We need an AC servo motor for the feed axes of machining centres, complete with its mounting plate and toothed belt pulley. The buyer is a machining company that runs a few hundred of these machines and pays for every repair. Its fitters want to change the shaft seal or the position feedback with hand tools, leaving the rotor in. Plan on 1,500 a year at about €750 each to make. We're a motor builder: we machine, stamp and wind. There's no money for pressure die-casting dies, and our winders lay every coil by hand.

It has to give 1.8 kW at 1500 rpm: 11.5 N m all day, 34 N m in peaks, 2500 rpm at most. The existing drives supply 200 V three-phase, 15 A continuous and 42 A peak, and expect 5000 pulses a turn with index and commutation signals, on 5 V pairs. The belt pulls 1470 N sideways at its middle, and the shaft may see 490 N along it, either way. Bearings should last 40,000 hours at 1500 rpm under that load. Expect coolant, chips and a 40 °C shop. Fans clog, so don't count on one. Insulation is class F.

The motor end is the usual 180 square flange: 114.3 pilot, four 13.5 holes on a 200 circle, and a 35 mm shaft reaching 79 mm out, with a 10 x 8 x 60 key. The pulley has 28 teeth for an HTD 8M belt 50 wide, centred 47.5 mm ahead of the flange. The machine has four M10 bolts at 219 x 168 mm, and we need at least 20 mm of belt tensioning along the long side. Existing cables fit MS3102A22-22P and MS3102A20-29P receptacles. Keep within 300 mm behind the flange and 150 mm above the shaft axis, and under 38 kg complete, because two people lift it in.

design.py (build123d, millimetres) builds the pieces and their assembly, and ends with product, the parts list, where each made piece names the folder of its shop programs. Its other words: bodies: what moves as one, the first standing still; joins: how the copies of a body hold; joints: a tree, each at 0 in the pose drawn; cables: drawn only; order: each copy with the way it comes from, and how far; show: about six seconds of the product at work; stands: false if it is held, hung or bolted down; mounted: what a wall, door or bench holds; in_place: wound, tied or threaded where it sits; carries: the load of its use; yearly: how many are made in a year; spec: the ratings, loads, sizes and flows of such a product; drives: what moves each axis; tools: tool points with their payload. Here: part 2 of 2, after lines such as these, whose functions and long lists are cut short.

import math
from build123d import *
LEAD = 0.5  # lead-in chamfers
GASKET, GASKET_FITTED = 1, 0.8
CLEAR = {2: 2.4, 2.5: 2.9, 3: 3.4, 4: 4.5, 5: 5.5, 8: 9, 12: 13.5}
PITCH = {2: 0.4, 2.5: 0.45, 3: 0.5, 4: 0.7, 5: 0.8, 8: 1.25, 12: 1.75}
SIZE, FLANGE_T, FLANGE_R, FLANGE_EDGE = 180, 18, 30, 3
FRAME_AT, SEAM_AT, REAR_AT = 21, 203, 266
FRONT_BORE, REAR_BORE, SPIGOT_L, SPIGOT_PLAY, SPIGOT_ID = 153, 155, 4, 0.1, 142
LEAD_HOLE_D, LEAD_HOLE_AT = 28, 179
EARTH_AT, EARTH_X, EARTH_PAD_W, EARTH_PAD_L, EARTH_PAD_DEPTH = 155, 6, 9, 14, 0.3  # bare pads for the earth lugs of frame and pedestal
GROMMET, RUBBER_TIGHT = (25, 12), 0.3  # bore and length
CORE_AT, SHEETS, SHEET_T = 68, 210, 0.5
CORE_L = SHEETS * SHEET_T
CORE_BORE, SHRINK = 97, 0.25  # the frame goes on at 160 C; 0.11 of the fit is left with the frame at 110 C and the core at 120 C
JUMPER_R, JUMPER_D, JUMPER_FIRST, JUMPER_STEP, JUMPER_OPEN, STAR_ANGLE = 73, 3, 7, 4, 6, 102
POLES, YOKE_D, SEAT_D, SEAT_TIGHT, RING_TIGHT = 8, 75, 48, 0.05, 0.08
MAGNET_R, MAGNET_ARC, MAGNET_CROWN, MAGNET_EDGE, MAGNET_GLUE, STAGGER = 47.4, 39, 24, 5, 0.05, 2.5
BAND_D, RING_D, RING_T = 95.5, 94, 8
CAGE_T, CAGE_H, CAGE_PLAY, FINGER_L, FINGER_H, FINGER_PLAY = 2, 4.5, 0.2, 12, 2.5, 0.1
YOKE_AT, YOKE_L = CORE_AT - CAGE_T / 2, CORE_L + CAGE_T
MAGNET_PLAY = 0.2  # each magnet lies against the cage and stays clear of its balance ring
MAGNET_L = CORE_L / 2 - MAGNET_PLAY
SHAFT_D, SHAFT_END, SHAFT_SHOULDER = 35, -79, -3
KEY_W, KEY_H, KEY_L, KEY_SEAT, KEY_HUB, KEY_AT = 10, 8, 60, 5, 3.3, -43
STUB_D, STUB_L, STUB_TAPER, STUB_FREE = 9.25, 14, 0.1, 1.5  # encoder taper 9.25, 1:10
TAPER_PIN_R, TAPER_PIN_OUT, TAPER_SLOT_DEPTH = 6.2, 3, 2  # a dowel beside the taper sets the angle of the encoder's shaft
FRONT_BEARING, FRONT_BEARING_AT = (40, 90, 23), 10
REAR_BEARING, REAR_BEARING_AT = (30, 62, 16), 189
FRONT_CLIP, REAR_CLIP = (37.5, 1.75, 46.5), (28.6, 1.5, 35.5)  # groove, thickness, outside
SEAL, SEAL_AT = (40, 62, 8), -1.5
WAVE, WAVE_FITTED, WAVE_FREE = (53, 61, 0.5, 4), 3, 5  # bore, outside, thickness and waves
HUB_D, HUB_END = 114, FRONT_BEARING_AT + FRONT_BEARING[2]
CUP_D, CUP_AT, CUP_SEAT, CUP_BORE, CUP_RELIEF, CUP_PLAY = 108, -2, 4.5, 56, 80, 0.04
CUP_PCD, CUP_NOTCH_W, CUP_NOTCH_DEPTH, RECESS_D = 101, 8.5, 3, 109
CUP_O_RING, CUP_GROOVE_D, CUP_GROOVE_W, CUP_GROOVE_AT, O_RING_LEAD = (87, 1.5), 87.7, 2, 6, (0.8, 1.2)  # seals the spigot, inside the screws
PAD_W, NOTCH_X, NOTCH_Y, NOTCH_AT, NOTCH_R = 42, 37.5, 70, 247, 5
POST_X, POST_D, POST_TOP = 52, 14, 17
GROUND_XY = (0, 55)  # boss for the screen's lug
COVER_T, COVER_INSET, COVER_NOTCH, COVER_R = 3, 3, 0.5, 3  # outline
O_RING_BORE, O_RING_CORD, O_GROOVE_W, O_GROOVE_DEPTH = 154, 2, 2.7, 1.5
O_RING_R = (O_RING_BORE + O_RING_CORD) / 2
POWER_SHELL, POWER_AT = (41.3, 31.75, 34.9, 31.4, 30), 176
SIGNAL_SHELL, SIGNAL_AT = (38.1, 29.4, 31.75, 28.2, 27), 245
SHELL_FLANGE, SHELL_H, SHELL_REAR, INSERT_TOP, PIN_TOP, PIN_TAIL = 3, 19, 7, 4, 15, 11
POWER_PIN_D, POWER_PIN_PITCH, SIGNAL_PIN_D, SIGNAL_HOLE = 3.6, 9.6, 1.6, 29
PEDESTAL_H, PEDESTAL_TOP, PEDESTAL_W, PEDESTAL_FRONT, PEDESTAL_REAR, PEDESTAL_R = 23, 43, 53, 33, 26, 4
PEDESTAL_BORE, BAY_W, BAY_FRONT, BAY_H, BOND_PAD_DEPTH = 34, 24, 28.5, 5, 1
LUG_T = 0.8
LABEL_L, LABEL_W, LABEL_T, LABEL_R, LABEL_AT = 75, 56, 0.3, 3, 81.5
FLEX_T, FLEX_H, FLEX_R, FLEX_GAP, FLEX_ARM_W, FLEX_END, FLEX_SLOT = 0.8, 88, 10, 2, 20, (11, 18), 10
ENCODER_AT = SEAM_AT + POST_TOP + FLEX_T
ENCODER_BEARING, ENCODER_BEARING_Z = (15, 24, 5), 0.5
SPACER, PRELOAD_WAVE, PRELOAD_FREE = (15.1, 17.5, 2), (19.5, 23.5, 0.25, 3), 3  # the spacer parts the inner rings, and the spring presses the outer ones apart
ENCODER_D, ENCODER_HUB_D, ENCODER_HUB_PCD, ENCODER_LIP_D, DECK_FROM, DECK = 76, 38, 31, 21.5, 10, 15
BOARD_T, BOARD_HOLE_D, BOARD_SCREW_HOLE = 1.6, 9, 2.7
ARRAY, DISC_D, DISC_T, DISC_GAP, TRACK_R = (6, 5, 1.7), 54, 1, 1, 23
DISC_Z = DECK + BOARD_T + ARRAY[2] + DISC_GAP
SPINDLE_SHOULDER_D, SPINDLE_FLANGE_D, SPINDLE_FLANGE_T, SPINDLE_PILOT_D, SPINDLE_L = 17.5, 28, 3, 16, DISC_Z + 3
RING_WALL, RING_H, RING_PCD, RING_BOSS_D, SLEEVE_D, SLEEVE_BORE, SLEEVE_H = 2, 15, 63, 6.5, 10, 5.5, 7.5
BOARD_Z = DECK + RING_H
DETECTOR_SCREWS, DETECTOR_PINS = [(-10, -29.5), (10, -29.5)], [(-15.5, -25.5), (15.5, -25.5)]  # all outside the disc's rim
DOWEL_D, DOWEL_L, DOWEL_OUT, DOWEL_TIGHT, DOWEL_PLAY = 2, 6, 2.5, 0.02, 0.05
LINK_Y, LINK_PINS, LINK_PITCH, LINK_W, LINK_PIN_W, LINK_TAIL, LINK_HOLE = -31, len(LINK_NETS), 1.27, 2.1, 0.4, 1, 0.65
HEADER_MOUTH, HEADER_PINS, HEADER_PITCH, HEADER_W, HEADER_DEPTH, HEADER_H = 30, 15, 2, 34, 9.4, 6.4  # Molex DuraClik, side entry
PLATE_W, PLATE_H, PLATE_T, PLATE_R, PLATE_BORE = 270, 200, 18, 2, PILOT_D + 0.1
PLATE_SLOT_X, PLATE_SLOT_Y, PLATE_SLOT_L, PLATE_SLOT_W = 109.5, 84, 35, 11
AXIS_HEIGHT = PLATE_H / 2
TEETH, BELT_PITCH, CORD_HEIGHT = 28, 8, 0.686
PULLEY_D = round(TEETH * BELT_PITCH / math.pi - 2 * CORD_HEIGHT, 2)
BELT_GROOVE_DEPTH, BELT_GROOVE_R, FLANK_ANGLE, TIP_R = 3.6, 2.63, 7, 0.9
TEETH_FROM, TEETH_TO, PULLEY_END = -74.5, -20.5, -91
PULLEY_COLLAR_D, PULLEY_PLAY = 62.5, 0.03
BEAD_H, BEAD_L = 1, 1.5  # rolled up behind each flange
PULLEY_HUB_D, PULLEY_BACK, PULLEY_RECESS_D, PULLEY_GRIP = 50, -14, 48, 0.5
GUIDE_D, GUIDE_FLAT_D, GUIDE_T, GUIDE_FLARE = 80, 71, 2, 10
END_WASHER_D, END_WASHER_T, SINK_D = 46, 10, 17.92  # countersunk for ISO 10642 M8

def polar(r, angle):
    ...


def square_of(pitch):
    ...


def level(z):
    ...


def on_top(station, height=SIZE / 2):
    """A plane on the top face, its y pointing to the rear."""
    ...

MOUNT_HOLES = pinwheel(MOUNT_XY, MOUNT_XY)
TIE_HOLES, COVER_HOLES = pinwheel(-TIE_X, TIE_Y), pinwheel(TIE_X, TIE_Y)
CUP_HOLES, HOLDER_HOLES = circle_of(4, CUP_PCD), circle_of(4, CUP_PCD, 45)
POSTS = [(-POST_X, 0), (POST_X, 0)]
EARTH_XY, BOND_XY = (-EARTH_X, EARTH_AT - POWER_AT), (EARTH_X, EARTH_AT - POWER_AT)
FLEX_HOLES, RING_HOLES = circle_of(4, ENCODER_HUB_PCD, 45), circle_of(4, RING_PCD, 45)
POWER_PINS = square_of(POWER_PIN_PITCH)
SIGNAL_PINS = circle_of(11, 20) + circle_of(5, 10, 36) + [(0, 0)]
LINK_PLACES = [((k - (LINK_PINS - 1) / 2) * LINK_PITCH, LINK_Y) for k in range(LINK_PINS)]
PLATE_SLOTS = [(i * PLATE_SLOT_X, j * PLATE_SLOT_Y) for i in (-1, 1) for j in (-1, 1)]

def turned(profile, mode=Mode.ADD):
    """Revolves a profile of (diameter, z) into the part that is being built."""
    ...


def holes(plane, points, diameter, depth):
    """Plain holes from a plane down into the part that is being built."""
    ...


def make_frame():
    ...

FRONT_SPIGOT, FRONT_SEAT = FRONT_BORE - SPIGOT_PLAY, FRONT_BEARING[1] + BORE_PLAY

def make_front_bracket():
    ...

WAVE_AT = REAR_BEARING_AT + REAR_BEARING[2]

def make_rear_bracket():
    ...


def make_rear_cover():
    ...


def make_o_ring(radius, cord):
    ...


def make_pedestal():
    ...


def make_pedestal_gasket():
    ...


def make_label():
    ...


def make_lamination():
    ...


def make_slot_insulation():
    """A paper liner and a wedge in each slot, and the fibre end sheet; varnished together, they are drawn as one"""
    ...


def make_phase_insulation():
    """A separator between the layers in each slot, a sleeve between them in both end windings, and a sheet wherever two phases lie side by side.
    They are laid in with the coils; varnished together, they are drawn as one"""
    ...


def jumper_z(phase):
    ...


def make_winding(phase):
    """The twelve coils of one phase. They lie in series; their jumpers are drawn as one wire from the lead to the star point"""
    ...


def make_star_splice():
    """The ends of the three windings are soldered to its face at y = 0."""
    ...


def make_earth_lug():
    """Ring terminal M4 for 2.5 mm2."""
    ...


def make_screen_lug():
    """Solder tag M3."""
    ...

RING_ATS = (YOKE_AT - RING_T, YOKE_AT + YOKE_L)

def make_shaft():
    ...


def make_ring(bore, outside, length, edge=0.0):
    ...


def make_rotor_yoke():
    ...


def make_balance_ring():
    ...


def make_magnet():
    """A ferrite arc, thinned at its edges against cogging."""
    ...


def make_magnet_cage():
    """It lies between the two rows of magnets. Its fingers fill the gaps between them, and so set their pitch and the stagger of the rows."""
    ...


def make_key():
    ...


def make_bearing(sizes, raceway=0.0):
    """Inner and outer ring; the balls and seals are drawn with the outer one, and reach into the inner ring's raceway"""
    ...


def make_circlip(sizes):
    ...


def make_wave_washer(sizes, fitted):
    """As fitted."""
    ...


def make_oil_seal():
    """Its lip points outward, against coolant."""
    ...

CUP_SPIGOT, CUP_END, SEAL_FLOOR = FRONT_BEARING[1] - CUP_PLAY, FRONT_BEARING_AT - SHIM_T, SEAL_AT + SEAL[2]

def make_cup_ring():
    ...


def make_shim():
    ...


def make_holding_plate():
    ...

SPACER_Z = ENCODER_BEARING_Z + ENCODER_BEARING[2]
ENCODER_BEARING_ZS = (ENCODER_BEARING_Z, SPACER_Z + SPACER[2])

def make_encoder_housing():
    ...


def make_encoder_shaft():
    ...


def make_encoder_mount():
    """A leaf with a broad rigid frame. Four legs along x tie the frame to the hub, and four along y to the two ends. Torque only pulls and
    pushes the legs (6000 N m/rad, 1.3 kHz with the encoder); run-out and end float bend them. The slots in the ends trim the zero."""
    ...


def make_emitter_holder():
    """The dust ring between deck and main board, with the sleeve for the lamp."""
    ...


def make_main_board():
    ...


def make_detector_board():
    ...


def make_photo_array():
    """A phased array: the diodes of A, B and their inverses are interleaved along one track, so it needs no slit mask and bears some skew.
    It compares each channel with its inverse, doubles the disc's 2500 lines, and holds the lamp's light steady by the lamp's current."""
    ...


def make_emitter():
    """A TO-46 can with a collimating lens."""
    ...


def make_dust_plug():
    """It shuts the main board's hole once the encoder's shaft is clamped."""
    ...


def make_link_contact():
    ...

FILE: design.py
def make_board_link():
    """The insulator of the stacking header between the two boards."""
    with BuildPart() as link:
        with BuildSketch():
            Rectangle(LINK_PINS * LINK_PITCH, LINK_W)
            with GridLocations(LINK_PITCH, 0, LINK_PINS, 1):
                Rectangle(LINK_PIN_W, LINK_PIN_W, mode=Mode.SUBTRACT)
        extrude(amount=RING_H - BOARD_T - 2 * LINK_TAIL)
    return link.part


PLUG_W, PLUG_H, PLUG_IN, PLUG_OUT = HEADER_PINS * HEADER_PITCH, 4.6, 6, 3


def plug_section():
    with BuildSketch(Plane.XZ) as section:
        with Locations((0, HEADER_H / 2)):
            Rectangle(PLUG_W, PLUG_H)
            Rectangle(PLUG_W - 4, HEADER_H / 2, align=(Align.CENTER, Align.MIN))
    return section.sketch


def make_header():
    """Its mouth lies at y = 0."""
    with BuildPart() as header:
        Box(HEADER_W, HEADER_DEPTH, HEADER_H, align=(Align.CENTER, Align.MAX, Align.MIN))
        extrude(plug_section(), PLUG_IN, dir=(0, -1, 0), mode=Mode.SUBTRACT)
    return header.part


def make_plug():
    with BuildPart() as plug:
        extrude(plug_section(), PLUG_IN, dir=(0, -1, 0))
        with Locations((0, 0, LEAD)):
            Box(PLUG_W + 1.8, PLUG_OUT, HEADER_H - LEAD, align=(Align.CENTER, Align.MIN, Align.MIN))
    return plug.part


# Receptacles

def shell_flange(sizes):
    flange, pitch = sizes[:2]
    with BuildSketch() as outline:
        RectangleRounded(flange, flange, (flange - pitch) / 2 - 1)
        with Locations(*square_of(pitch)):
            Circle(1.6, mode=Mode.SUBTRACT)
    return outline.sketch


def make_shell(sizes):
    _, _, thread, mouth, rear = sizes
    with BuildPart() as shell:
        extrude(shell_flange(sizes), SHELL_FLANGE)
        turned([(0, -SHELL_REAR), (rear, -SHELL_REAR), (rear, 0), (thread, 0), (thread, SHELL_H - LEAD), (thread - 2 * LEAD, SHELL_H), (0, SHELL_H)])
        turned([(0, -SHELL_REAR), (rear - 3, -SHELL_REAR), (rear - 3, INSERT_TOP), (mouth, INSERT_TOP), (mouth, SHELL_H), (0, SHELL_H)], Mode.SUBTRACT)
        with Locations((mouth / 2, 0, INSERT_TOP)):
            Box(3, 1.6, SHELL_H - INSERT_TOP - 1, align=(Align.CENTER, Align.CENTER, Align.MIN))
    return shell.part


def make_insert(sizes, pins, pin_d):
    with BuildPart() as insert:
        turned([(0, -SHELL_REAR), (sizes[4] - 3, -SHELL_REAR), (sizes[4] - 3, INSERT_TOP), (0, INSERT_TOP)])
        holes(level(INSERT_TOP), pins, pin_d, INSERT_TOP + SHELL_REAR)
    return insert.part


def make_contact(pin_d):
    with BuildPart() as pin:
        turned([(0, -PIN_TAIL), (pin_d, -PIN_TAIL), (pin_d, PIN_TOP), (0, PIN_TOP)])
        fillet(pin.edges().sort_by(Axis.Z)[-1], 0.4 * pin_d)
    return pin.part


def make_shell_gasket(sizes):
    with BuildPart() as gasket:
        with BuildSketch():
            add(shell_flange(sizes))
            Circle(sizes[4] / 2 + LEAD, mode=Mode.SUBTRACT)
        extrude(amount=GASKET)
    return gasket.part


# Mounting plate and pulley

def plate_blank(bore):
    with BuildSketch() as outline:
        RectangleRounded(PLATE_W, PLATE_H, PLATE_R)
        Circle(bore / 2, mode=Mode.SUBTRACT)
    return outline.sketch


def make_mounting_plate():
    with BuildPart() as plate:
        extrude(plate_blank(PLATE_BORE), PLATE_T)
        chamfer(plate.edges().filter_by(GeomType.CIRCLE).sort_by(SortBy.RADIUS)[-2:].sort_by(Axis.Z)[-1], LEAD)
        with BuildSketch():
            with Locations(*PLATE_SLOTS):
                SlotOverall(PLATE_SLOT_L, PLATE_SLOT_W)
        extrude(amount=PLATE_T, mode=Mode.SUBTRACT)
        holes(level(PLATE_T), MOUNT_HOLES, 12, PLATE_T)
    return plate.part


PULLEY_BORE = SHAFT_D + PULLEY_PLAY
PULLEY_FLOOR = SHAFT_END - PULLEY_GRIP
PULLEY_OUTSIDE = [(PULLEY_COLLAR_D - 2 * LEAD, PULLEY_END), (PULLEY_COLLAR_D, PULLEY_END + LEAD), (PULLEY_COLLAR_D, PULLEY_BACK - LEAD), (PULLEY_COLLAR_D - 2 * LEAD, PULLEY_BACK),
                  (PULLEY_HUB_D, PULLEY_BACK), (PULLEY_HUB_D, SHAFT_SHOULDER - LEAD), (PULLEY_HUB_D - 2 * LEAD, SHAFT_SHOULDER)]
PULLEY_INSIDE = [(PULLEY_RECESS_D + 2 * LEAD, PULLEY_END), (PULLEY_RECESS_D, PULLEY_END + LEAD), (PULLEY_RECESS_D, PULLEY_FLOOR), (PULLEY_BORE, PULLEY_FLOOR),
                 (PULLEY_BORE, SHAFT_SHOULDER - LEAD), (PULLEY_BORE + 2 * LEAD, SHAFT_SHOULDER)]


def belt_groove():
    """The round groove that lies along x; its flanks run on straight to the tips."""
    centre = Vector(PULLEY_D / 2 - BELT_GROOVE_DEPTH + BELT_GROOVE_R, 0)
    feet = [centre + Vector(polar(BELT_GROOVE_R, side * (90 + FLANK_ANGLE))) for side in (-1, 1)]
    heads = [foot + Vector(polar(BELT_GROOVE_R, side * FLANK_ANGLE)) for foot, side in zip(feet, (-1, 1))]
    with BuildSketch() as groove:
        with BuildLine():
            ThreePointArc(feet[0], centre - Vector(BELT_GROOVE_R, 0), feet[1])
            Polyline(feet[0], *heads, feet[1])
        make_face()
    return groove.sketch


def make_pulley():
    with BuildPart() as pulley:
        with BuildSketch(level(TEETH_FROM)) as teeth:
            Circle(PULLEY_D / 2)
            with PolarLocations(0, TEETH):
                add(belt_groove(), mode=Mode.SUBTRACT)
            fillet([v for v in teeth.vertices() if math.hypot(v.X, v.Y) > PULLEY_D / 2 - 0.01], TIP_R)
            Circle(PULLEY_HUB_D / 2, mode=Mode.SUBTRACT)
        extrude(amount=TEETH_TO - TEETH_FROM, dir=(0, 0, 1))
        turned(PULLEY_OUTSIDE + PULLEY_INSIDE[::-1])
        with BuildSketch(level(PULLEY_END)):
            Rectangle(SHAFT_D / 2 + KEY_HUB, KEY_W, align=(Align.MIN, Align.CENTER))
        extrude(amount=SHAFT_SHOULDER - PULLEY_END, mode=Mode.SUBTRACT)
        for z, way in ((TEETH_FROM - GUIDE_T, -1), (TEETH_TO + GUIDE_T, 1)):
            foot, groove = z + way * BEAD_L, z + 2 * way * BEAD_L
            turned([(PULLEY_COLLAR_D - LEAD, z), (PULLEY_COLLAR_D + 2 * BEAD_H, z), (PULLEY_COLLAR_D, foot), (PULLEY_COLLAR_D - LEAD, foot)])
            turned([(PULLEY_COLLAR_D, foot), (PULLEY_COLLAR_D - 2 * BEAD_H, (foot + groove) / 2), (PULLEY_COLLAR_D, groove)], Mode.SUBTRACT)
    return pulley.part


def guide_profile():
    """The flange is flat on the teeth and flares away from the belt."""
    flare = math.radians(GUIDE_FLARE)
    rise, knee = (GUIDE_D - GUIDE_FLAT_D) / 2 * math.tan(flare), GUIDE_FLAT_D - 2 * GUIDE_T * math.tan(flare / 2)
    return [(PULLEY_COLLAR_D, 0), (GUIDE_FLAT_D, 0), (GUIDE_D, rise), (GUIDE_D, rise + GUIDE_T / math.cos(flare)), (knee, GUIDE_T), (PULLEY_COLLAR_D, GUIDE_T)]


def make_pulley_flange():
    with BuildPart() as flange:
        turned(guide_profile())
    return flange.part


END_WASHER = [(CLEAR[8], 0), (END_WASHER_D, 0), (END_WASHER_D, END_WASHER_T - LEAD), (END_WASHER_D - 2 * LEAD, END_WASHER_T), (SINK_D, END_WASHER_T),
              (CLEAR[8], END_WASHER_T - (SINK_D - CLEAR[8]) / 2)]


def make_end_washer():
    with BuildPart() as washer:
        turned(END_WASHER)
    return washer.part


# Standard screws, their heads' sockets drawn plain
# Head diameter, head height, key

CAP_HEADS = {4: (7, 4, 3), 8: (13, 8, 6), 12: (18, 12, 10)}
PAN_HEADS = {2: (4, 1.6), 2.5: (5, 2.1), 3: (5.6, 2.4), 4: (8, 3.1), 5: (9.5, 3.7)}
M12_WASHER, M8_WASHER, M4_WASHER = (12.2, 21.1, 2.5), (8.1, 14.8, 2), (4.1, 7.6, 0.9)  # split, DIN 127
M3_WASHER, M3_WIDE_WASHER, TOOTHED_WASHER, SEAL_WASHER = (3.2, 7, 0.5), (3.2, 9, 0.8), (4.3, 8, 0.5), (4.5, 7, 1)


def shank(size, length):
    tip = min(0.12 * size, 0.6)
    return [(0, -length), (size - 2 * tip, -length), (size, tip - length), (size, 0)]


def make_cap_screw(size, length):
    head, high, key = CAP_HEADS[size]
    with BuildPart() as screw:
        turned([*shank(size, length), (head, 0), (head, 0.9 * high), (head - 0.2 * high, high), (0, high)])
        with BuildSketch(level(high)):
            RegularPolygon(key / 2, 6, major_radius=False)
        extrude(amount=-0.55 * high, mode=Mode.SUBTRACT)
    return screw.part


def make_countersunk_screw(size, length, key):
    with BuildPart() as screw:
        turned([*shank(size, length)[:-1], (size, (size - SINK_D) / 2), (SINK_D, 0), (0, 0)])
        with BuildSketch():
            RegularPolygon(key / 2, 6, major_radius=False)
        extrude(amount=-0.6 * key, mode=Mode.SUBTRACT)
    return screw.part


def make_pan_screw(size, length):
    head, high = PAN_HEADS[size]
    with BuildPart() as screw:
        turned([*shank(size, length), (head, 0), (head, high), (0, high)])
        fillet(screw.edges().sort_by(Axis.Z)[-1], 0.55 * high)
        with BuildSketch(level(high)):
            Rectangle(0.55 * head, 0.13 * head)
            Rectangle(0.13 * head, 0.55 * head)
        extrude(amount=-0.6 * high, mode=Mode.SUBTRACT)
    return screw.part


def make_spring_washer(bore, outside, thickness):
    """Pressed flat, as fitted."""
    with BuildPart() as washer:
        add(make_ring(bore, outside, thickness))
        Box(thickness / 3, outside, thickness, align=(Align.CENTER, Align.MIN, Align.MIN), mode=Mode.SUBTRACT)
    return washer.part


def make_toothed_washer(bore, outside, thickness):
    with BuildPart() as washer:
        add(make_ring(bore, outside, thickness))
        with PolarLocations(outside / 2, 8):
            Box(2, 1, thickness, align=(Align.CENTER, Align.CENTER, Align.MIN), mode=Mode.SUBTRACT)
    return washer.part


def make_dowel(diameter, length):
    with BuildPart() as dowel:
        Cylinder(diameter / 2, length, align=(Align.CENTER, Align.CENTER, Align.MIN))
        chamfer(dowel.edges().filter_by(GeomType.CIRCLE), diameter / 10)
    return dowel.part


# Places

MOTOR = Plane((0, 0, AXIS_HEIGHT), x_dir=(-1, 0, 0), z_dir=(0, 1, 0)).location
PEDESTAL_Y = SIZE / 2 + GASKET_FITTED
POWER_Y, SIGNAL_Y = PEDESTAL_Y + PEDESTAL_H + GASKET_FITTED, SIZE / 2 + GASKET_FITTED
SQUEEZE = (GASKET - GASKET_FITTED) / 2
BOARD_AT = ENCODER_AT + BOARD_Z


def at(station, xy=(0, 0), turn=0):
    return MOTOR * Pos(*xy, station) * Rot(Z=turn)


def facing_front(station, xy=(0, 0)):
    return at(station, xy) * Rot(X=180)


def above(station, height, xy=(0, 0)):
    return MOTOR * on_top(station, height).location * Pos(*xy)


EARTH_PADS = [above(POWER_AT, SIZE / 2 - EARTH_PAD_DEPTH, EARTH_XY), above(POWER_AT, PEDESTAL_Y + BAY_H + BOND_PAD_DEPTH, BOND_XY) * Rot(Y=180)]


def point(place):
    return [round(v, 2) for v in place.position]


if __name__ == "__main__":
    lamination, magnet = make_lamination(), make_magnet()
    front_inner, front_outer = make_bearing(FRONT_BEARING, 3)
    rear_inner, rear_outer = make_bearing(REAR_BEARING, 2)
    small_inner, small_outer = make_bearing(ENCODER_BEARING)
    balance_ring, guide = make_balance_ring(), make_pulley_flange()
    power_pin, signal_pin, link_pin = make_contact(POWER_PIN_D), make_contact(SIGNAL_PIN_D), make_link_contact()
    m12_washer, m8_washer, m4_washer = (make_spring_washer(*w) for w in (M12_WASHER, M8_WASHER, M4_WASHER))
    m3_washer, wide_washer, seal_washer = (make_ring(*w) for w in (M3_WASHER, M3_WIDE_WASHER, SEAL_WASHER))
    earth_lug, toothed_washer, dowel = make_earth_lug(), make_toothed_washer(*TOOTHED_WASHER), make_dowel(DOWEL_D, DOWEL_L)
    m12x35, m8x240, m4x35, m4x12 = (make_cap_screw(*s) for s in ((12, 35), (8, 240), (4, 35), (4, 12)))
    m5x12, m4x8, m3x35, m3x10, m3x6, m25x20, m25x5, m2x5 = (make_pan_screw(*s) for s in ((5, 12), (4, 8), (3, 35), (3, 10), (3, 6), (2.5, 20), (2.5, 5), (2, 5)))
    assembly = Compound(children=[
        at(FRAME_AT) * make_frame(),  # Frame-1
        at(0) * make_front_bracket(),  # Front bracket-1
        at(SEAM_AT) * make_rear_bracket(),  # Rear bracket-1
        *[at(NOTCH_AT, p) * m8_washer for p in TIE_HOLES],  # Tie washer
        *[at(NOTCH_AT + M8_WASHER[2], p) * m8x240 for p in TIE_HOLES],  # Tie bolt
        at(REAR_AT - O_GROOVE_DEPTH / 2) * make_o_ring(O_RING_R, O_RING_CORD),  # Cover seal-1
        at(REAR_AT) * make_rear_cover(),  # Rear cover-1
        *[at(REAR_AT + COVER_T, p) * m5x12 for p in COVER_HOLES],  # Cover screw
        above(LABEL_AT, SIZE / 2) * make_label(),  # Label-1
        *[at(CORE_AT + k * SHEET_T) * lamination for k in range(SHEETS)],  # Stator lamination
        at(CORE_AT) * make_slot_insulation(),  # Slot insulation-1
        at(CORE_AT) * make_phase_insulation(),  # Phase insulation-1
        at(CORE_AT) * make_winding(0),  # Winding U-1
        at(CORE_AT) * make_winding(1),  # Winding V-1
        at(CORE_AT) * make_winding(2),  # Winding W-1
        at(CORE_AT + jumper_z(1), polar(JUMPER_R, STAR_ANGLE), STAR_ANGLE) * make_star_splice(),  # Star splice-1
        above(LEAD_HOLE_AT, (REAR_BORE + SHRINK) / 2) * make_ring(GROMMET[0], LEAD_HOLE_D + RUBBER_TIGHT, GROMMET[1]),  # Lead grommet-1
        at(0) * make_shaft(),  # Shaft-1
        at(ENCODER_AT - STUB_FREE + TAPER_PIN_OUT - DOWEL_L, (TAPER_PIN_R, 0)) * dowel,  # Taper pin-1
        at(YOKE_AT) * make_rotor_yoke(),  # Rotor yoke-1
        at(YOKE_AT + CORE_L / 2) * make_magnet_cage(),  # Magnet cage-1
        *[at(z) * balance_ring for z in RING_ATS],  # Balance ring
        *[at(YOKE_AT + MAGNET_PLAY + row * (MAGNET_L + CAGE_T), turn=k * 360 / POLES + row * STAGGER) * magnet for row in (0, 1) for k in range(POLES)],  # Magnet
        at(YOKE_AT) * make_ring(2 * MAGNET_R, BAND_D, YOKE_L),  # Rotor band-1
        at(FRONT_BEARING_AT) * front_inner,  # Front bearing inner ring-1
        at(FRONT_BEARING_AT) * front_outer,  # Front bearing outer ring-1
        at(FRONT_BEARING_AT - FRONT_CLIP[1]) * make_circlip(FRONT_CLIP),  # Front circlip-1
        at(HUB_END) * make_holding_plate(),  # Holding plate-1
        *[facing_front(CUP_SEAT, p) * seal_washer for p in HOLDER_HOLES],  # Sealing washer
        *[facing_front(CUP_SEAT - SEAL_WASHER[2], p) * m4x35 for p in HOLDER_HOLES],  # Holding screw
        at(CUP_END) * make_shim(),  # Shim-1
        at(0) * make_cup_ring(),  # Cup ring-1
        at(CUP_GROOVE_AT + CUP_GROOVE_W / 2) * make_o_ring((CUP_GROOVE_D + FRONT_SEAT) / 4, CUP_O_RING[1]),  # Cup seal-1
        *[facing_front(CUP_AT + CUP_NOTCH_DEPTH, p) * m4x12 for p in CUP_HOLES],  # Cup screw
        at(SEAL_AT) * make_oil_seal(),  # Oil seal-1
        at(REAR_BEARING_AT) * rear_inner,  # Rear bearing inner ring-1
        at(REAR_BEARING_AT) * rear_outer,  # Rear bearing outer ring-1
        at(WAVE_AT) * make_circlip(REAR_CLIP),  # Rear circlip-1
        at(WAVE_AT) * make_wave_washer(WAVE, WAVE_FITTED),  # Wave washer-1
        *[pad * earth_lug for pad in EARTH_PADS],  # Earth lug
        *[pad * Pos(Z=LUG_T) * toothed_washer for pad in EARTH_PADS],  # Toothed washer
        *[pad * Pos(Z=LUG_T + TOOTHED_WASHER[2]) * m4x8 for pad in EARTH_PADS],  # Earth screw
        above(POWER_AT, SIZE / 2 - SQUEEZE) * make_pedestal_gasket(),  # Pedestal gasket-1
        above(POWER_AT, PEDESTAL_Y) * make_pedestal(),  # Pedestal-1
        above(POWER_AT, POWER_Y - GASKET + SQUEEZE) * make_shell_gasket(POWER_SHELL),  # Power gasket-1
        above(POWER_AT, POWER_Y) * make_shell(POWER_SHELL),  # Power receptacle-1
        above(POWER_AT, POWER_Y) * make_insert(POWER_SHELL, POWER_PINS, POWER_PIN_D),  # Power insert-1
        *[above(POWER_AT, POWER_Y, p) * power_pin for p in POWER_PINS],  # Power contact
        *[above(POWER_AT, POWER_Y + SHELL_FLANGE, p) * wide_washer for p in square_of(POWER_SHELL[1])],  # Pedestal washer
        *[above(POWER_AT, POWER_Y + SHELL_FLANGE + M3_WIDE_WASHER[2], p) * m3x35 for p in square_of(POWER_SHELL[1])],  # Pedestal screw
        above(SIGNAL_AT, SIZE / 2 - SQUEEZE) * make_shell_gasket(SIGNAL_SHELL),  # Signal gasket-1
        above(SIGNAL_AT, SIGNAL_Y) * make_shell(SIGNAL_SHELL),  # Signal receptacle-1
        above(SIGNAL_AT, SIGNAL_Y) * make_insert(SIGNAL_SHELL, SIGNAL_PINS, SIGNAL_PIN_D),  # Signal insert-1
        *[above(SIGNAL_AT, SIGNAL_Y, p) * signal_pin for p in SIGNAL_PINS],  # Signal contact
        *[above(SIGNAL_AT, SIGNAL_Y + SHELL_FLANGE, p) * m3x10 for p in square_of(SIGNAL_SHELL[1])],  # Receptacle screw
        at(SEAM_AT + POST_TOP, GROUND_XY) * make_screen_lug(),  # Screen lug-1
        at(SEAM_AT + POST_TOP + 0.5, GROUND_XY) * m3x6,  # Screen screw-1
        at(ENCODER_AT - FLEX_T) * make_encoder_mount(),  # Encoder mount-1
        *[facing_front(ENCODER_AT - FLEX_T, p) * m25x5 for p in FLEX_HOLES],  # Hub screw
        *[at(ENCODER_AT, p) * m3_washer for p in POSTS],  # Zero washer
        *[at(ENCODER_AT + M3_WASHER[2], p) * m3x6 for p in POSTS],  # Zero screw
        at(ENCODER_AT) * make_encoder_housing(),  # Encoder housing-1
        *[at(ENCODER_AT + z) * small_inner for z in ENCODER_BEARING_ZS],  # Encoder bearing inner ring
        *[at(ENCODER_AT + z) * small_outer for z in ENCODER_BEARING_ZS],  # Encoder bearing outer ring
        at(ENCODER_AT + SPACER_Z) * make_ring(*SPACER),  # Bearing spacer-1
        at(ENCODER_AT + SPACER_Z) * make_wave_washer(PRELOAD_WAVE, SPACER[2]),  # Preload spring-1
        at(ENCODER_AT) * make_encoder_shaft(),  # Encoder shaft-1
        at(ENCODER_AT + SPINDLE_L) * m4_washer,  # Spring washer-1
        at(ENCODER_AT + SPINDLE_L + M4_WASHER[2]) * make_cap_screw(4, 16),  # Encoder screw-1
        at(ENCODER_AT + DISC_Z) * make_ring(SPINDLE_PILOT_D, DISC_D, DISC_T),  # Code disc-1
        at(ENCODER_AT + DECK) * make_detector_board(),  # Detector board-1
        *[at(ENCODER_AT + DECK + DOWEL_OUT - DOWEL_L, p) * dowel for p in DETECTOR_PINS],  # Detector pin
        *[at(ENCODER_AT + DECK + BOARD_T, p) * m2x5 for p in DETECTOR_SCREWS],  # Detector screw
        at(ENCODER_AT + DECK + BOARD_T, (0, -TRACK_R)) * make_photo_array(),  # Photo array-1
        at(ENCODER_AT + DECK + BOARD_T + LINK_TAIL, (0, LINK_Y)) * make_board_link(),  # Board link-1
        *[at(ENCODER_AT + DECK + BOARD_T, p) * link_pin for p in LINK_PLACES],  # Link contact
        at(ENCODER_AT + DECK) * make_emitter_holder(),  # Emitter holder-1
        at(BOARD_AT) * make_main_board(),  # Main board-1
        at(BOARD_AT + BOARD_T) * make_dust_plug(),  # Dust plug-1
        facing_front(BOARD_AT, (0, -TRACK_R)) * make_emitter(),  # Emitter-1
        at(BOARD_AT + BOARD_T, (0, HEADER_MOUTH)) * make_header(),  # Encoder socket-1
        at(BOARD_AT + BOARD_T, (0, HEADER_MOUTH)) * make_plug(),  # Encoder plug-1
        *[at(BOARD_AT + BOARD_T, p) * m25x20 for p in RING_HOLES],  # Board screw
        at(-PLATE_T) * make_mounting_plate(),  # Mounting plate-1
        *[at(FLANGE_T, p) * m12_washer for p in MOUNT_HOLES],  # Mounting washer
        *[at(FLANGE_T + M12_WASHER[2], p) * m12x35 for p in MOUNT_HOLES],  # Mounting screw
        above(KEY_AT, SHAFT_D / 2 - KEY_SEAT) * make_key(),  # Key-1
        at(0, turn=90) * make_pulley(),  # Pulley-1
        facing_front(TEETH_FROM) * guide,  # Pulley flange-1
        at(TEETH_TO) * guide,  # Pulley flange-2
        facing_front(PULLEY_FLOOR) * make_end_washer(),  # End washer-1
        facing_front(PULLEY_FLOOR - END_WASHER_T) * make_countersunk_screw(8, 25, 5),  # End screw-1
    ])


def copies(name, count, first=1):
    return [f"{name}-{k}" for k in range(first, first + count)]


def made(folder, material, finish, **more):
    return {"folder": folder, "material": material, "finish": finish, **more}


def bought(name, material, finish, grams, **more):
    return {"bought": name, "material": material, "finish": finish, "grams": grams, **more}


def standard(name, finish="zinc steel", **more):
    return {"bought": name, "finish": finish, **more}


def put(names, way, travel):
    return {"put": [names] if isinstance(names, str) else names, "from": way, "travel": travel}


def outward(angle):
    x, y = polar(1, angle)
    return [-x, 0, y]


def lead(diameter, colour, *stops):
    return {"d": diameter, "finish": f"{colour} plastic", "through": [["stator", point(place), way] for place, way in stops]}


def phase_lead(phase, colour):
    """From a winding's jumper up through the frame to its contact."""
    pin = POWER_PINS[(2, 3, 1)[phase]]
    start = above(CORE_AT + jumper_z(phase), JUMPER_R + JUMPER_D / 3, (pin[0], 0))
    return lead(LEAD_D, colour, (start, UP), (above(POWER_AT, POWER_Y - PIN_TAIL, pin), UP))


BLACK, OLIVE = "#4b4f56 paint", "#8a9478 paint"
FRONT, REAR, UP, DOWN = [0, -1, 0], [0, 1, 0], [0, 0, 1], [0, 0, -1]
POWER_UNIT, SIGNAL_UNIT = "receptacle MS3102A22-22P, 4 pins 46 A", "receptacle MS3102A20-29P, 17 pins 13 A"
LINK_UNIT, LINK_CONTACTS = "stacking pin header 1 x 10, pitch 1.27, 1 A, 125 C", copies("Link contact", LINK_PINS)
SHEET_NAMES, WINDINGS = copies("Stator lamination", SHEETS), ["Winding U-1", "Winding V-1", "Winding W-1"]
WIRE = "enamelled copper wire 4 x 0.9 class F, 144 turns, 200 V 15 A"
PULLEY_UNIT = "timing pulley HTD 28-8M-50 with flanges, bore 35 H7, keyway 10"
LEAD_D, SLACK_XY, BELT_AT = 3.2, (-10, 56), (TEETH_FROM + TEETH_TO) / 2

product = {
    "name": "AC servo motor 1.8 kW",
    "yearly": 1500,
    "pieces": {
        "Frame": made("frame", "aluminium 6063-T6", BLACK),
        "Front bracket": made("front_bracket", "aluminium A356", BLACK),
        "Rear bracket": made("rear_bracket", "aluminium A356", BLACK),
        "Rear cover": made("rear_cover", "steel DC01", BLACK),
        "Pedestal": made("pedestal", "aluminium A356", BLACK),
        "Pedestal gasket": made("pedestal_gasket", "rubber FKM", "black rubber"),
        "Label": made("label", "aluminium 1050-H14", "#eef4ee paint"),
        "Stator lamination": made("stator_lamination", "electrical steel M400-50A", "steel"),
        "Shaft": made("shaft", "steel C45", "steel"),
        "Rotor yoke": made("rotor_yoke", "steel C45", "steel"),
        "Magnet cage": made("magnet_cage", "PBT-GF30", "black plastic"),
        "Balance ring": made("balance_ring", "brass C360", "brass"),
        "Holding plate": made("holding_plate", "mild steel S235", "zinc steel"),
        "Shim": made("shim", "stainless steel 304", "stainless steel"),
        "Cup ring": made("cup_ring", "free-cutting steel 11SMnPb30", "zinc steel"),
        "Encoder mount": made("encoder_mount", "stainless spring steel 301", "stainless steel"),
        "Encoder housing": made("encoder_housing", "aluminium 6061-T6", "aluminium"),
        "Encoder shaft": made("encoder_shaft", "stainless steel 303", "stainless steel"),
        "Emitter holder": made("emitter_holder", "PBT-GF30", "black plastic"),
        "Detector board": made("detector_board", "FR4", "green plastic"),
        "Main board": made("main_board", "FR4", "green plastic"),
        "Mounting plate": made("mounting_plate", "mild steel S235", "#a5dfee paint"),
        "End washer": made("end_washer", "steel C45", "blackened steel"),
        **{name[:-2]: bought(WIRE, "copper", "copper", 1140) for name in WINDINGS},
        "Slot insulation": bought("aramid paper liners 0.25, wedges and end sheet, class F", "card", "#e8dcb8 plastic", 65),
        "Phase insulation": bought("aramid paper slot separators and phase sheets 0.25, class F", "card", "#e8dcb8 plastic", 16, flexible=True),
        "Star splice": bought("parallel splice 10 mm2 in a glass sleeve", "copper", "tin", 1.2),
        "Lead grommet": bought("sleeve grommet 28 x 25 x 12, silicone", "silicone", "black rubber", 1.9),
        "Cover seal": standard("ORING 154x2", "black rubber", material="rubber FKM"),
        "Cup seal": standard("ORING 87x1.5", "black rubber", material="rubber FKM"),
        "Sealing washer": bought("bonded seal M4, 4.5 x 7 x 1, steel with an FKM lip", "steel", "zinc steel", 0.15),
        "Bearing spacer": bought("precision spacer ring 15 x 17.5 x 2", "stainless steel 304", "stainless steel", 1),
        "Preload spring": bought(f"wave spring washer for a 24 bore, {PRELOAD_WAVE[3]} waves, free height {PRELOAD_FREE}, 25 N as fitted", "spring steel", "blackened steel", 0.3, flexible=True),
        "Dust plug": bought("blanking plug for a 9 hole, silicone", "silicone", "black rubber", 0.4),
        "Pulley": bought(PULLEY_UNIT, "steel C45", "blackened steel", 1395),
        "Pulley flange": bought(PULLEY_UNIT, "steel DC01", "blackened steel", 31),
        "Magnet": bought(f"ferrite arc magnet Y30H-2, R37.5 x R47.4 x {MAGNET_L}", "ferrite", "#3a3a3c plastic", 68),
        "Rotor band": bought("glass banding tape in epoxy, class F", "glass", "#c9c48a plastic", 21),
        "Front bearing inner ring": bought("ball bearing 6308-2RS, 40 x 90 x 23, FKM seals, fluorinated grease", "steel", "steel", 200),
        "Front bearing outer ring": bought("ball bearing 6308-2RS, 40 x 90 x 23, FKM seals, fluorinated grease", "steel", "steel", 435),
        "Rear bearing inner ring": bought("ball bearing 6206-2RS, 30 x 62 x 16, FKM seals, fluorinated grease", "steel", "steel", 65),
        "Rear bearing outer ring": bought("ball bearing 6206-2RS, 30 x 62 x 16, FKM seals, fluorinated grease", "steel", "steel", 135),
        "Encoder bearing inner ring": bought("ball bearing 6802-ZZ C3, 15 x 24 x 5, fluorinated grease", "steel", "steel", 2.4),
        "Encoder bearing outer ring": bought("ball bearing 6802-ZZ C3, 15 x 24 x 5, fluorinated grease", "steel", "steel", 4.8),
        "Front circlip": bought("circlip DIN 471 40 x 1.75", "spring steel", "blackened steel", 6, flexible=True),
        "Rear circlip": bought("circlip DIN 471 30 x 1.5", "spring steel", "blackened steel", 3.3, flexible=True),
        "Wave washer": bought(f"wave spring washer for a 62 bore, free height {WAVE_FREE}", "spring steel", "blackened steel", 2.8, flexible=True),
        "Oil seal": bought("shaft seal DIN 3760 A 40 x 62 x 8 FKM", "rubber FKM", "black rubber", 18),
        "Key": bought("parallel key DIN 6885 A 10 x 8 x 60", "steel C45", "steel", 36),
        "Power receptacle": bought(POWER_UNIT, "aluminium", OLIVE, 19),
        "Power insert": bought(POWER_UNIT, "bakelite", "#b98a78 plastic", 9),
        "Power contact": bought(POWER_UNIT, "brass", "silver", 2.3),
        "Power gasket": bought("flange gasket for MS3102 shell 22, FKM", "rubber FKM", "black rubber", 1),
        "Signal receptacle": bought(SIGNAL_UNIT, "aluminium", OLIVE, 16),
        "Signal insert": bought(SIGNAL_UNIT, "bakelite", "#8a6a58 plastic", 7),
        "Signal contact": bought(SIGNAL_UNIT, "brass", "silver", 0.4),
        "Signal gasket": bought("flange gasket for MS3102 shell 20, FKM", "rubber FKM", "black rubber", 1),
        "Earth lug": bought("ring terminal M4 for 2.5 mm2", "copper", "tin", 1),
        "Screen lug": bought("solder tag M3", "brass", "tin", 0.2),
        "Code disc": bought("chrome on glass code disc, 2500 lines, index and UVW tracks, bore true to the tracks within 0.005", "glass", "clear", 5.7),
        "Photo array": bought("phased array encoder sensor, ABZ and UVW, differential, x2 interpolation, lamp control, 5 V, 125 C", "PBT", "black plastic", 0.2),
        "Emitter": bought("infrared encoder LED 850 nm, TO-46 with collimating lens, 50 mA, 125 C", "glass", "clear", 0.3),
        "Board link": bought(LINK_UNIT, "PBT", "black plastic", 0.3),
        "Link contact": bought(LINK_UNIT, "brass", "gold", 0.02),
        "Encoder socket": bought("Molex DuraClik 502352-1500 header, 125 C", "PA6", "white plastic", 1.6),
        "Encoder plug": bought("Molex DuraClik plug, 15 way, 125 C", "PBT", "white plastic", 1.4),
        "Tie bolt": bought("socket head tie bolt M8 x 240, class 10.9", "steel", "blackened steel", 101,
                           threads=[{"male": True, "d": 8, "pitch": PITCH[8], "from": [0, 0, -212], "to": [0, 0, -240]}]),
        "Tie washer": bought("spring washer DIN 127 B8", "spring steel", "blackened steel", 1.6),
        "Spring washer": bought("spring washer DIN 127 B4", "spring steel", "zinc steel", 0.2),
        "Toothed washer": bought("toothed lock washer DIN 6797 A4.3", "spring steel", "zinc steel", 0.1),
        "Detector pin": standard("ISO2338 2x6", "steel"),
        "Taper pin": standard("ISO2338 2x6", "steel"),
        "Cover screw": standard("ISO7045 M5x12"),
        "Holding screw": standard("ISO4762 M4x35"),
        "Cup screw": standard("ISO4762 M4x12"),
        "Earth screw": standard("ISO7045 M4x8"),
        "Pedestal screw": standard("ISO7045 M3x35", "blackened steel"),
        "Pedestal washer": bought("large washer ISO 7093 M3", "steel", "blackened steel", 0.35),
        "Receptacle screw": standard("ISO7045 M3x10", "blackened steel"),
        "Screen screw": standard("ISO7045 M3x6"),
        "Hub screw": standard("ISO7045 M2.5x5"),
        "Zero screw": standard("ISO7045 M3x6"),
        "Zero washer": standard("ISO7089 M3"),
        "Encoder screw": standard("ISO4762 M4x16"),
        "Detector screw": standard("ISO7045 M2x5"),
        "Board screw": standard("ISO7045 M2.5x20"),
        "Mounting screw": standard("ISO4762 M12x35", "blackened steel"),
        "Mounting washer": bought("spring washer DIN 127 B12", "spring steel", "blackened steel", 4.4),

        "End screw": standard("ISO10642 M8x25", "blackened steel"),
    },
    "bodies": {
        "stator": ["Frame-1"],
        "rotor": ["Shaft-1", "Taper pin-1", "Rotor yoke-1", "Magnet cage-1", *copies("Balance ring", 2), *copies("Magnet", 2 * POLES), "Rotor band-1", "Front bearing inner ring-1", "Front circlip-1",
                  "Rear bearing inner ring-1", "Rear circlip-1", *copies("Encoder bearing inner ring", 2), "Encoder shaft-1", "Bearing spacer-1", "Spring washer-1", "Encoder screw-1", "Code disc-1",
                  "Key-1", "Pulley-1", *copies("Pulley flange", 2), "End washer-1", "End screw-1"],
    },
    # Thread locker on every screw without a spring washer, and sealant on both faces of the frame, are not listed
    "joins": [
        *[[sheet, "Frame-1", "press"] for sheet in SHEET_NAMES],  # the stack is welded in its grooves and the frame shrunk on hot
        ["Slot insulation-1", SHEET_NAMES[-1], "glue"],  # by the impregnating varnish
        ["Phase insulation-1", "Slot insulation-1", "glue"],
        *[[name, SHEET_NAMES[0], "tie"] for name in WINDINGS],  # wound through every sheet, laced and varnished
        *[[name, "Star splice-1", "solder"] for name in WINDINGS],
        ["Lead grommet-1", "Frame-1", "press"],
        *[[name, "Shaft-1", "press"] for name in ("Rotor yoke-1", *copies("Balance ring", 2), "Front bearing inner ring-1", "Rear bearing inner ring-1")],  # yoke and rings go on hot
        *[[name, "Rotor yoke-1", "glue"] for name in ("Magnet cage-1", *copies("Magnet", 2 * POLES))],
        ["Rotor band-1", "Magnet-1", "glue"],  # cured onto all sixteen
        ["Front circlip-1", "Shaft-1", "snap"],
        ["Rear circlip-1", "Shaft-1", "snap"],
        ["Taper pin-1", "Shaft-1", "press"],
        ["Oil seal-1", "Cup ring-1", "press"],
        *[[name, "Encoder shaft-1", "press"] for name in copies("Encoder bearing inner ring", 2)],
        *[[name, "Encoder housing-1", "glue"] for name in copies("Encoder bearing outer ring", 2)],  # retaining compound, cured under the spring's preload
        ["Code disc-1", "Encoder shaft-1", "glue"],
        *[[name, "Encoder housing-1", "press"] for name in copies("Detector pin", 2)],
        ["Dust plug-1", "Main board-1", "press"],
        *[[name, "Detector board-1", "solder"] for name in ("Photo array-1", *LINK_CONTACTS)],
        *[[name, "Main board-1", "solder"] for name in ("Emitter-1", "Encoder socket-1", *LINK_CONTACTS)],
        ["Encoder plug-1", "Encoder socket-1", "press"],  # held by its contacts and friction lock
        ["Label-1", "Frame-1", "glue"],
    ],
    "joints": [{"name": "shaft", "type": "hinge", "on": "stator", "moves": "rotor", "at": point(at(0)), "axis": FRONT}],
    # With the magnets at 100 C, 144 turns give 13.4 N m at 15 A and 37.0 at 42 A, less 0.5 of drag. Cold, they give 162 V at 2500 rpm.
    "drives": [{"joint": "shaft", "by": ["Winding U-1", "Rotor yoke-1"], "rated": 11.5, "peak": 34, "speed": 15000, "brake": False}],
    "tools": [{"on": "Pulley-1", "at": point(at(BELT_AT)), "payload_kg": 150}],
    "carries": [{"on": ["Pulley-1"], "newtons": 1470, "way": [1, 0, 0]}],
    # Supply: 200 V three phase from the cabinet's drive, 15 A rated and 42 A peak, on contacts A, B and C of the power
    # receptacle (46 A each), by 2.5 mm2 leads to windings U, V and W, which meet in the star splice. Contact D earths the frame
    # and the pedestal, each by a lead, a lug and a screw of its own on a bare pad.
    # There is no brake and no fan. Fuses, overload trip and the stop button's contactor are in the cabinet.
    # The power leads are 40 longer than drawn, for soldering, and lie twisted in the pedestal
    # The encoder lead fans out to fourteen contacts, and is drawn to the middle one
    "cables": [
        *[phase_lead(k, colour) for k, colour in enumerate(("red", "white", "black"))],
        *[lead(LEAD_D, "green", (pad * Pos(0, 11.5, 2.3), REAR), (above(POWER_AT, POWER_Y - PIN_TAIL, POWER_PINS[0]), UP)) for pad in EARTH_PADS],
        lead(4.5, "grey", (at(BOARD_AT + BOARD_T + HEADER_H / 2, (0, HEADER_MOUTH + PLUG_OUT)), UP), (at(SIGNAL_AT + 4, SLACK_XY), UP), (above(SIGNAL_AT, SIGNAL_Y - PIN_TAIL), UP)),
        lead(1.2, "green", (at(SEAM_AT + POST_TOP + 0.5, (GROUND_XY[0], GROUND_XY[1] + 7)), REAR), (above(SIGNAL_AT, SIGNAL_Y - PIN_TAIL, SIGNAL_PINS[8]), UP)),
    ],
    "order": [
        {"group": "stator", "steps": [
            {"put": SHEET_NAMES[:1]},
            *[put(sheet, REAR, 5) for sheet in SHEET_NAMES[1:]],
            put("Slot insulation-1", REAR, 110),
            *[{"put": [name], "in_place": "wound"} for name in ("Phase insulation-1", *WINDINGS)],
            put("Star splice-1", outward(STAR_ANGLE), 15)]},
        {"group": "cup", "steps": [{"put": ["Cup ring-1"]}, put("Cup seal-1", REAR, 10)]},
        {"group": "rotor", "steps": [
            {"put": ["Shaft-1"]},
            put("Taper pin-1", REAR, 25),  # the magnets are set to it
            put("Balance ring-1", REAR, 180),
            put("Rotor yoke-1", REAR, 170),
            put("Magnet cage-1", REAR, 130),
            put("Balance ring-2", REAR, 70),
            *[put(f"Magnet-{row * POLES + k + 1}", outward(k * 360 / POLES + row * STAGGER), 20) for row in (0, 1) for k in range(POLES)],
            {"put": ["Rotor band-1"], "in_place": "wound"},
            put(["Rear bearing inner ring-1", "Rear bearing outer ring-1"], REAR, 50),
            put("Rear circlip-1", REAR, 35),
            put("Holding plate-1", FRONT, 125),
            put(["Front bearing inner ring-1", "Front bearing outer ring-1"], FRONT, 120),
            put("Front circlip-1", FRONT, 95),
            put("Front bracket-1", FRONT, 120),
            put(copies("Sealing washer", 4), FRONT, 15),
            put(copies("Holding screw", 4), FRONT, 50),
            put("Shim-1", FRONT, 95),
            put("@cup", FRONT, 95),
            put(copies("Cup screw", 4), FRONT, 25),
            put("Oil seal-1", FRONT, 90)]},
        {"group": "detector", "steps": [{"put": ["Detector board-1"]}, put("Photo array-1", REAR, 10), put(["Board link-1", *LINK_CONTACTS], REAR, 10)]},
        {"group": "board", "steps": [{"put": ["Main board-1"]}, put("Encoder socket-1", REAR, 10), put("Emitter-1", FRONT, 10)]},
        {"group": "encoder", "steps": [
            {"put": ["Encoder shaft-1"]},
            put("Encoder housing-1", FRONT, 20),
            put(["Encoder bearing inner ring-2", "Encoder bearing outer ring-2"], FRONT, 20),
            put("Bearing spacer-1", FRONT, 15),
            put("Preload spring-1", FRONT, 15),
            put(["Encoder bearing inner ring-1", "Encoder bearing outer ring-1"], FRONT, 15),
            put("Encoder mount-1", FRONT, 10),
            put(copies("Hub screw", 4), FRONT, 10),
            put("Code disc-1", REAR, 15),
            put("@detector", DOWN, 25),
            put(copies("Detector pin", 2), REAR, 20),
            put(copies("Detector screw", 2), REAR, 20),
            put("Emitter holder-1", REAR, 20),
            put("@board", REAR, 15),
            put(copies("Board screw", 4), REAR, 30)]},
        {"group": "pedestal", "steps": [{"put": ["Pedestal-1"]}, put("Earth lug-2", DOWN, 10), put("Toothed washer-2", DOWN, 10), put("Earth screw-2", DOWN, 15)]},
        {"put": ["Frame-1"]},
        put("@stator", REAR, 165),
        put("@rotor", FRONT, 215),
        put("Wave washer-1", REAR, 35),
        put("Rear bracket-1", REAR, 55),
        put(copies("Tie washer", 4), REAR, 20),
        put(copies("Tie bolt", 4), REAR, 260),
        put("Lead grommet-1", UP, 15),
        put("Earth lug-1", UP, 10),
        put("Toothed washer-1", UP, 10),
        put("Earth screw-1", UP, 12),
        put("Pedestal gasket-1", UP, 10),
        put("@pedestal", UP, 10),
        put("Power gasket-1", UP, 10),
        put(["Power receptacle-1", "Power insert-1", *copies("Power contact", 4)], UP, 20),
        put(copies("Pedestal washer", 4), UP, 20),
        put(copies("Pedestal screw", 4), UP, 55),
        put("Screen lug-1", REAR, 50),
        put("Screen screw-1", REAR, 55),
        # The encoder's shaft is turned onto its pin, pushed home on the taper, and clamped. Direct current locks the rotor while the leaf
        # is turned until U rises; then its screws are tightened and the place of its notch is marked on the rear bracket.
        put("@encoder", REAR, 55),
        put("Spring washer-1", REAR, 35),
        put("Encoder screw-1", REAR, 45),
        put("Dust plug-1", REAR, 20),
        put(copies("Zero washer", 2), REAR, 50),
        put(copies("Zero screw", 2), REAR, 55),
        put("Signal gasket-1", UP, 10),
        put(["Signal receptacle-1", "Signal insert-1", *copies("Signal contact", len(SIGNAL_PINS))], UP, 20),
        put(copies("Receptacle screw", 4), UP, 30),
        {"put": ["Encoder plug-1"], "path": [[0, 0, 10], [0, 25, 0]]},
        put("Cover seal-1", REAR, 10),
        put("Rear cover-1", REAR, 10),
        put(copies("Cover screw", 4), REAR, 20),
        put("Label-1", UP, 10),
        put("Mounting plate-1", FRONT, 85),
        put(copies("Mounting washer", 4), REAR, 255),
        put(copies("Mounting screw", 4), REAR, 290),
        put("Key-1", UP, 15),
        put(["Pulley-1", *copies("Pulley flange", 2)], FRONT, 85),
        put("End washer-1", FRONT, 20),
        put("End screw-1", FRONT, 40),
    ],
    "show": [{"move": {"shaft": 90}, "seconds": 1}, {"move": {"shaft": -90}, "seconds": 1.5}, {"move": {"shaft": 720}, "seconds": 3.5, "steady": True}],
    "stands": False,
    "mounted": ["Mounting plate-1"],
    "spec": {"grams": 33500, "volts": 200, "watts": 1800,
             "mates": [["Front bracket-1", "PCD 200"]],
             "loads": [{"joint": "shaft", "newton_metres": 34}, {"on": "Pulley-1", "newtons": 490, "way": REAR, "at": point(at(PULLEY_END))}]},
}
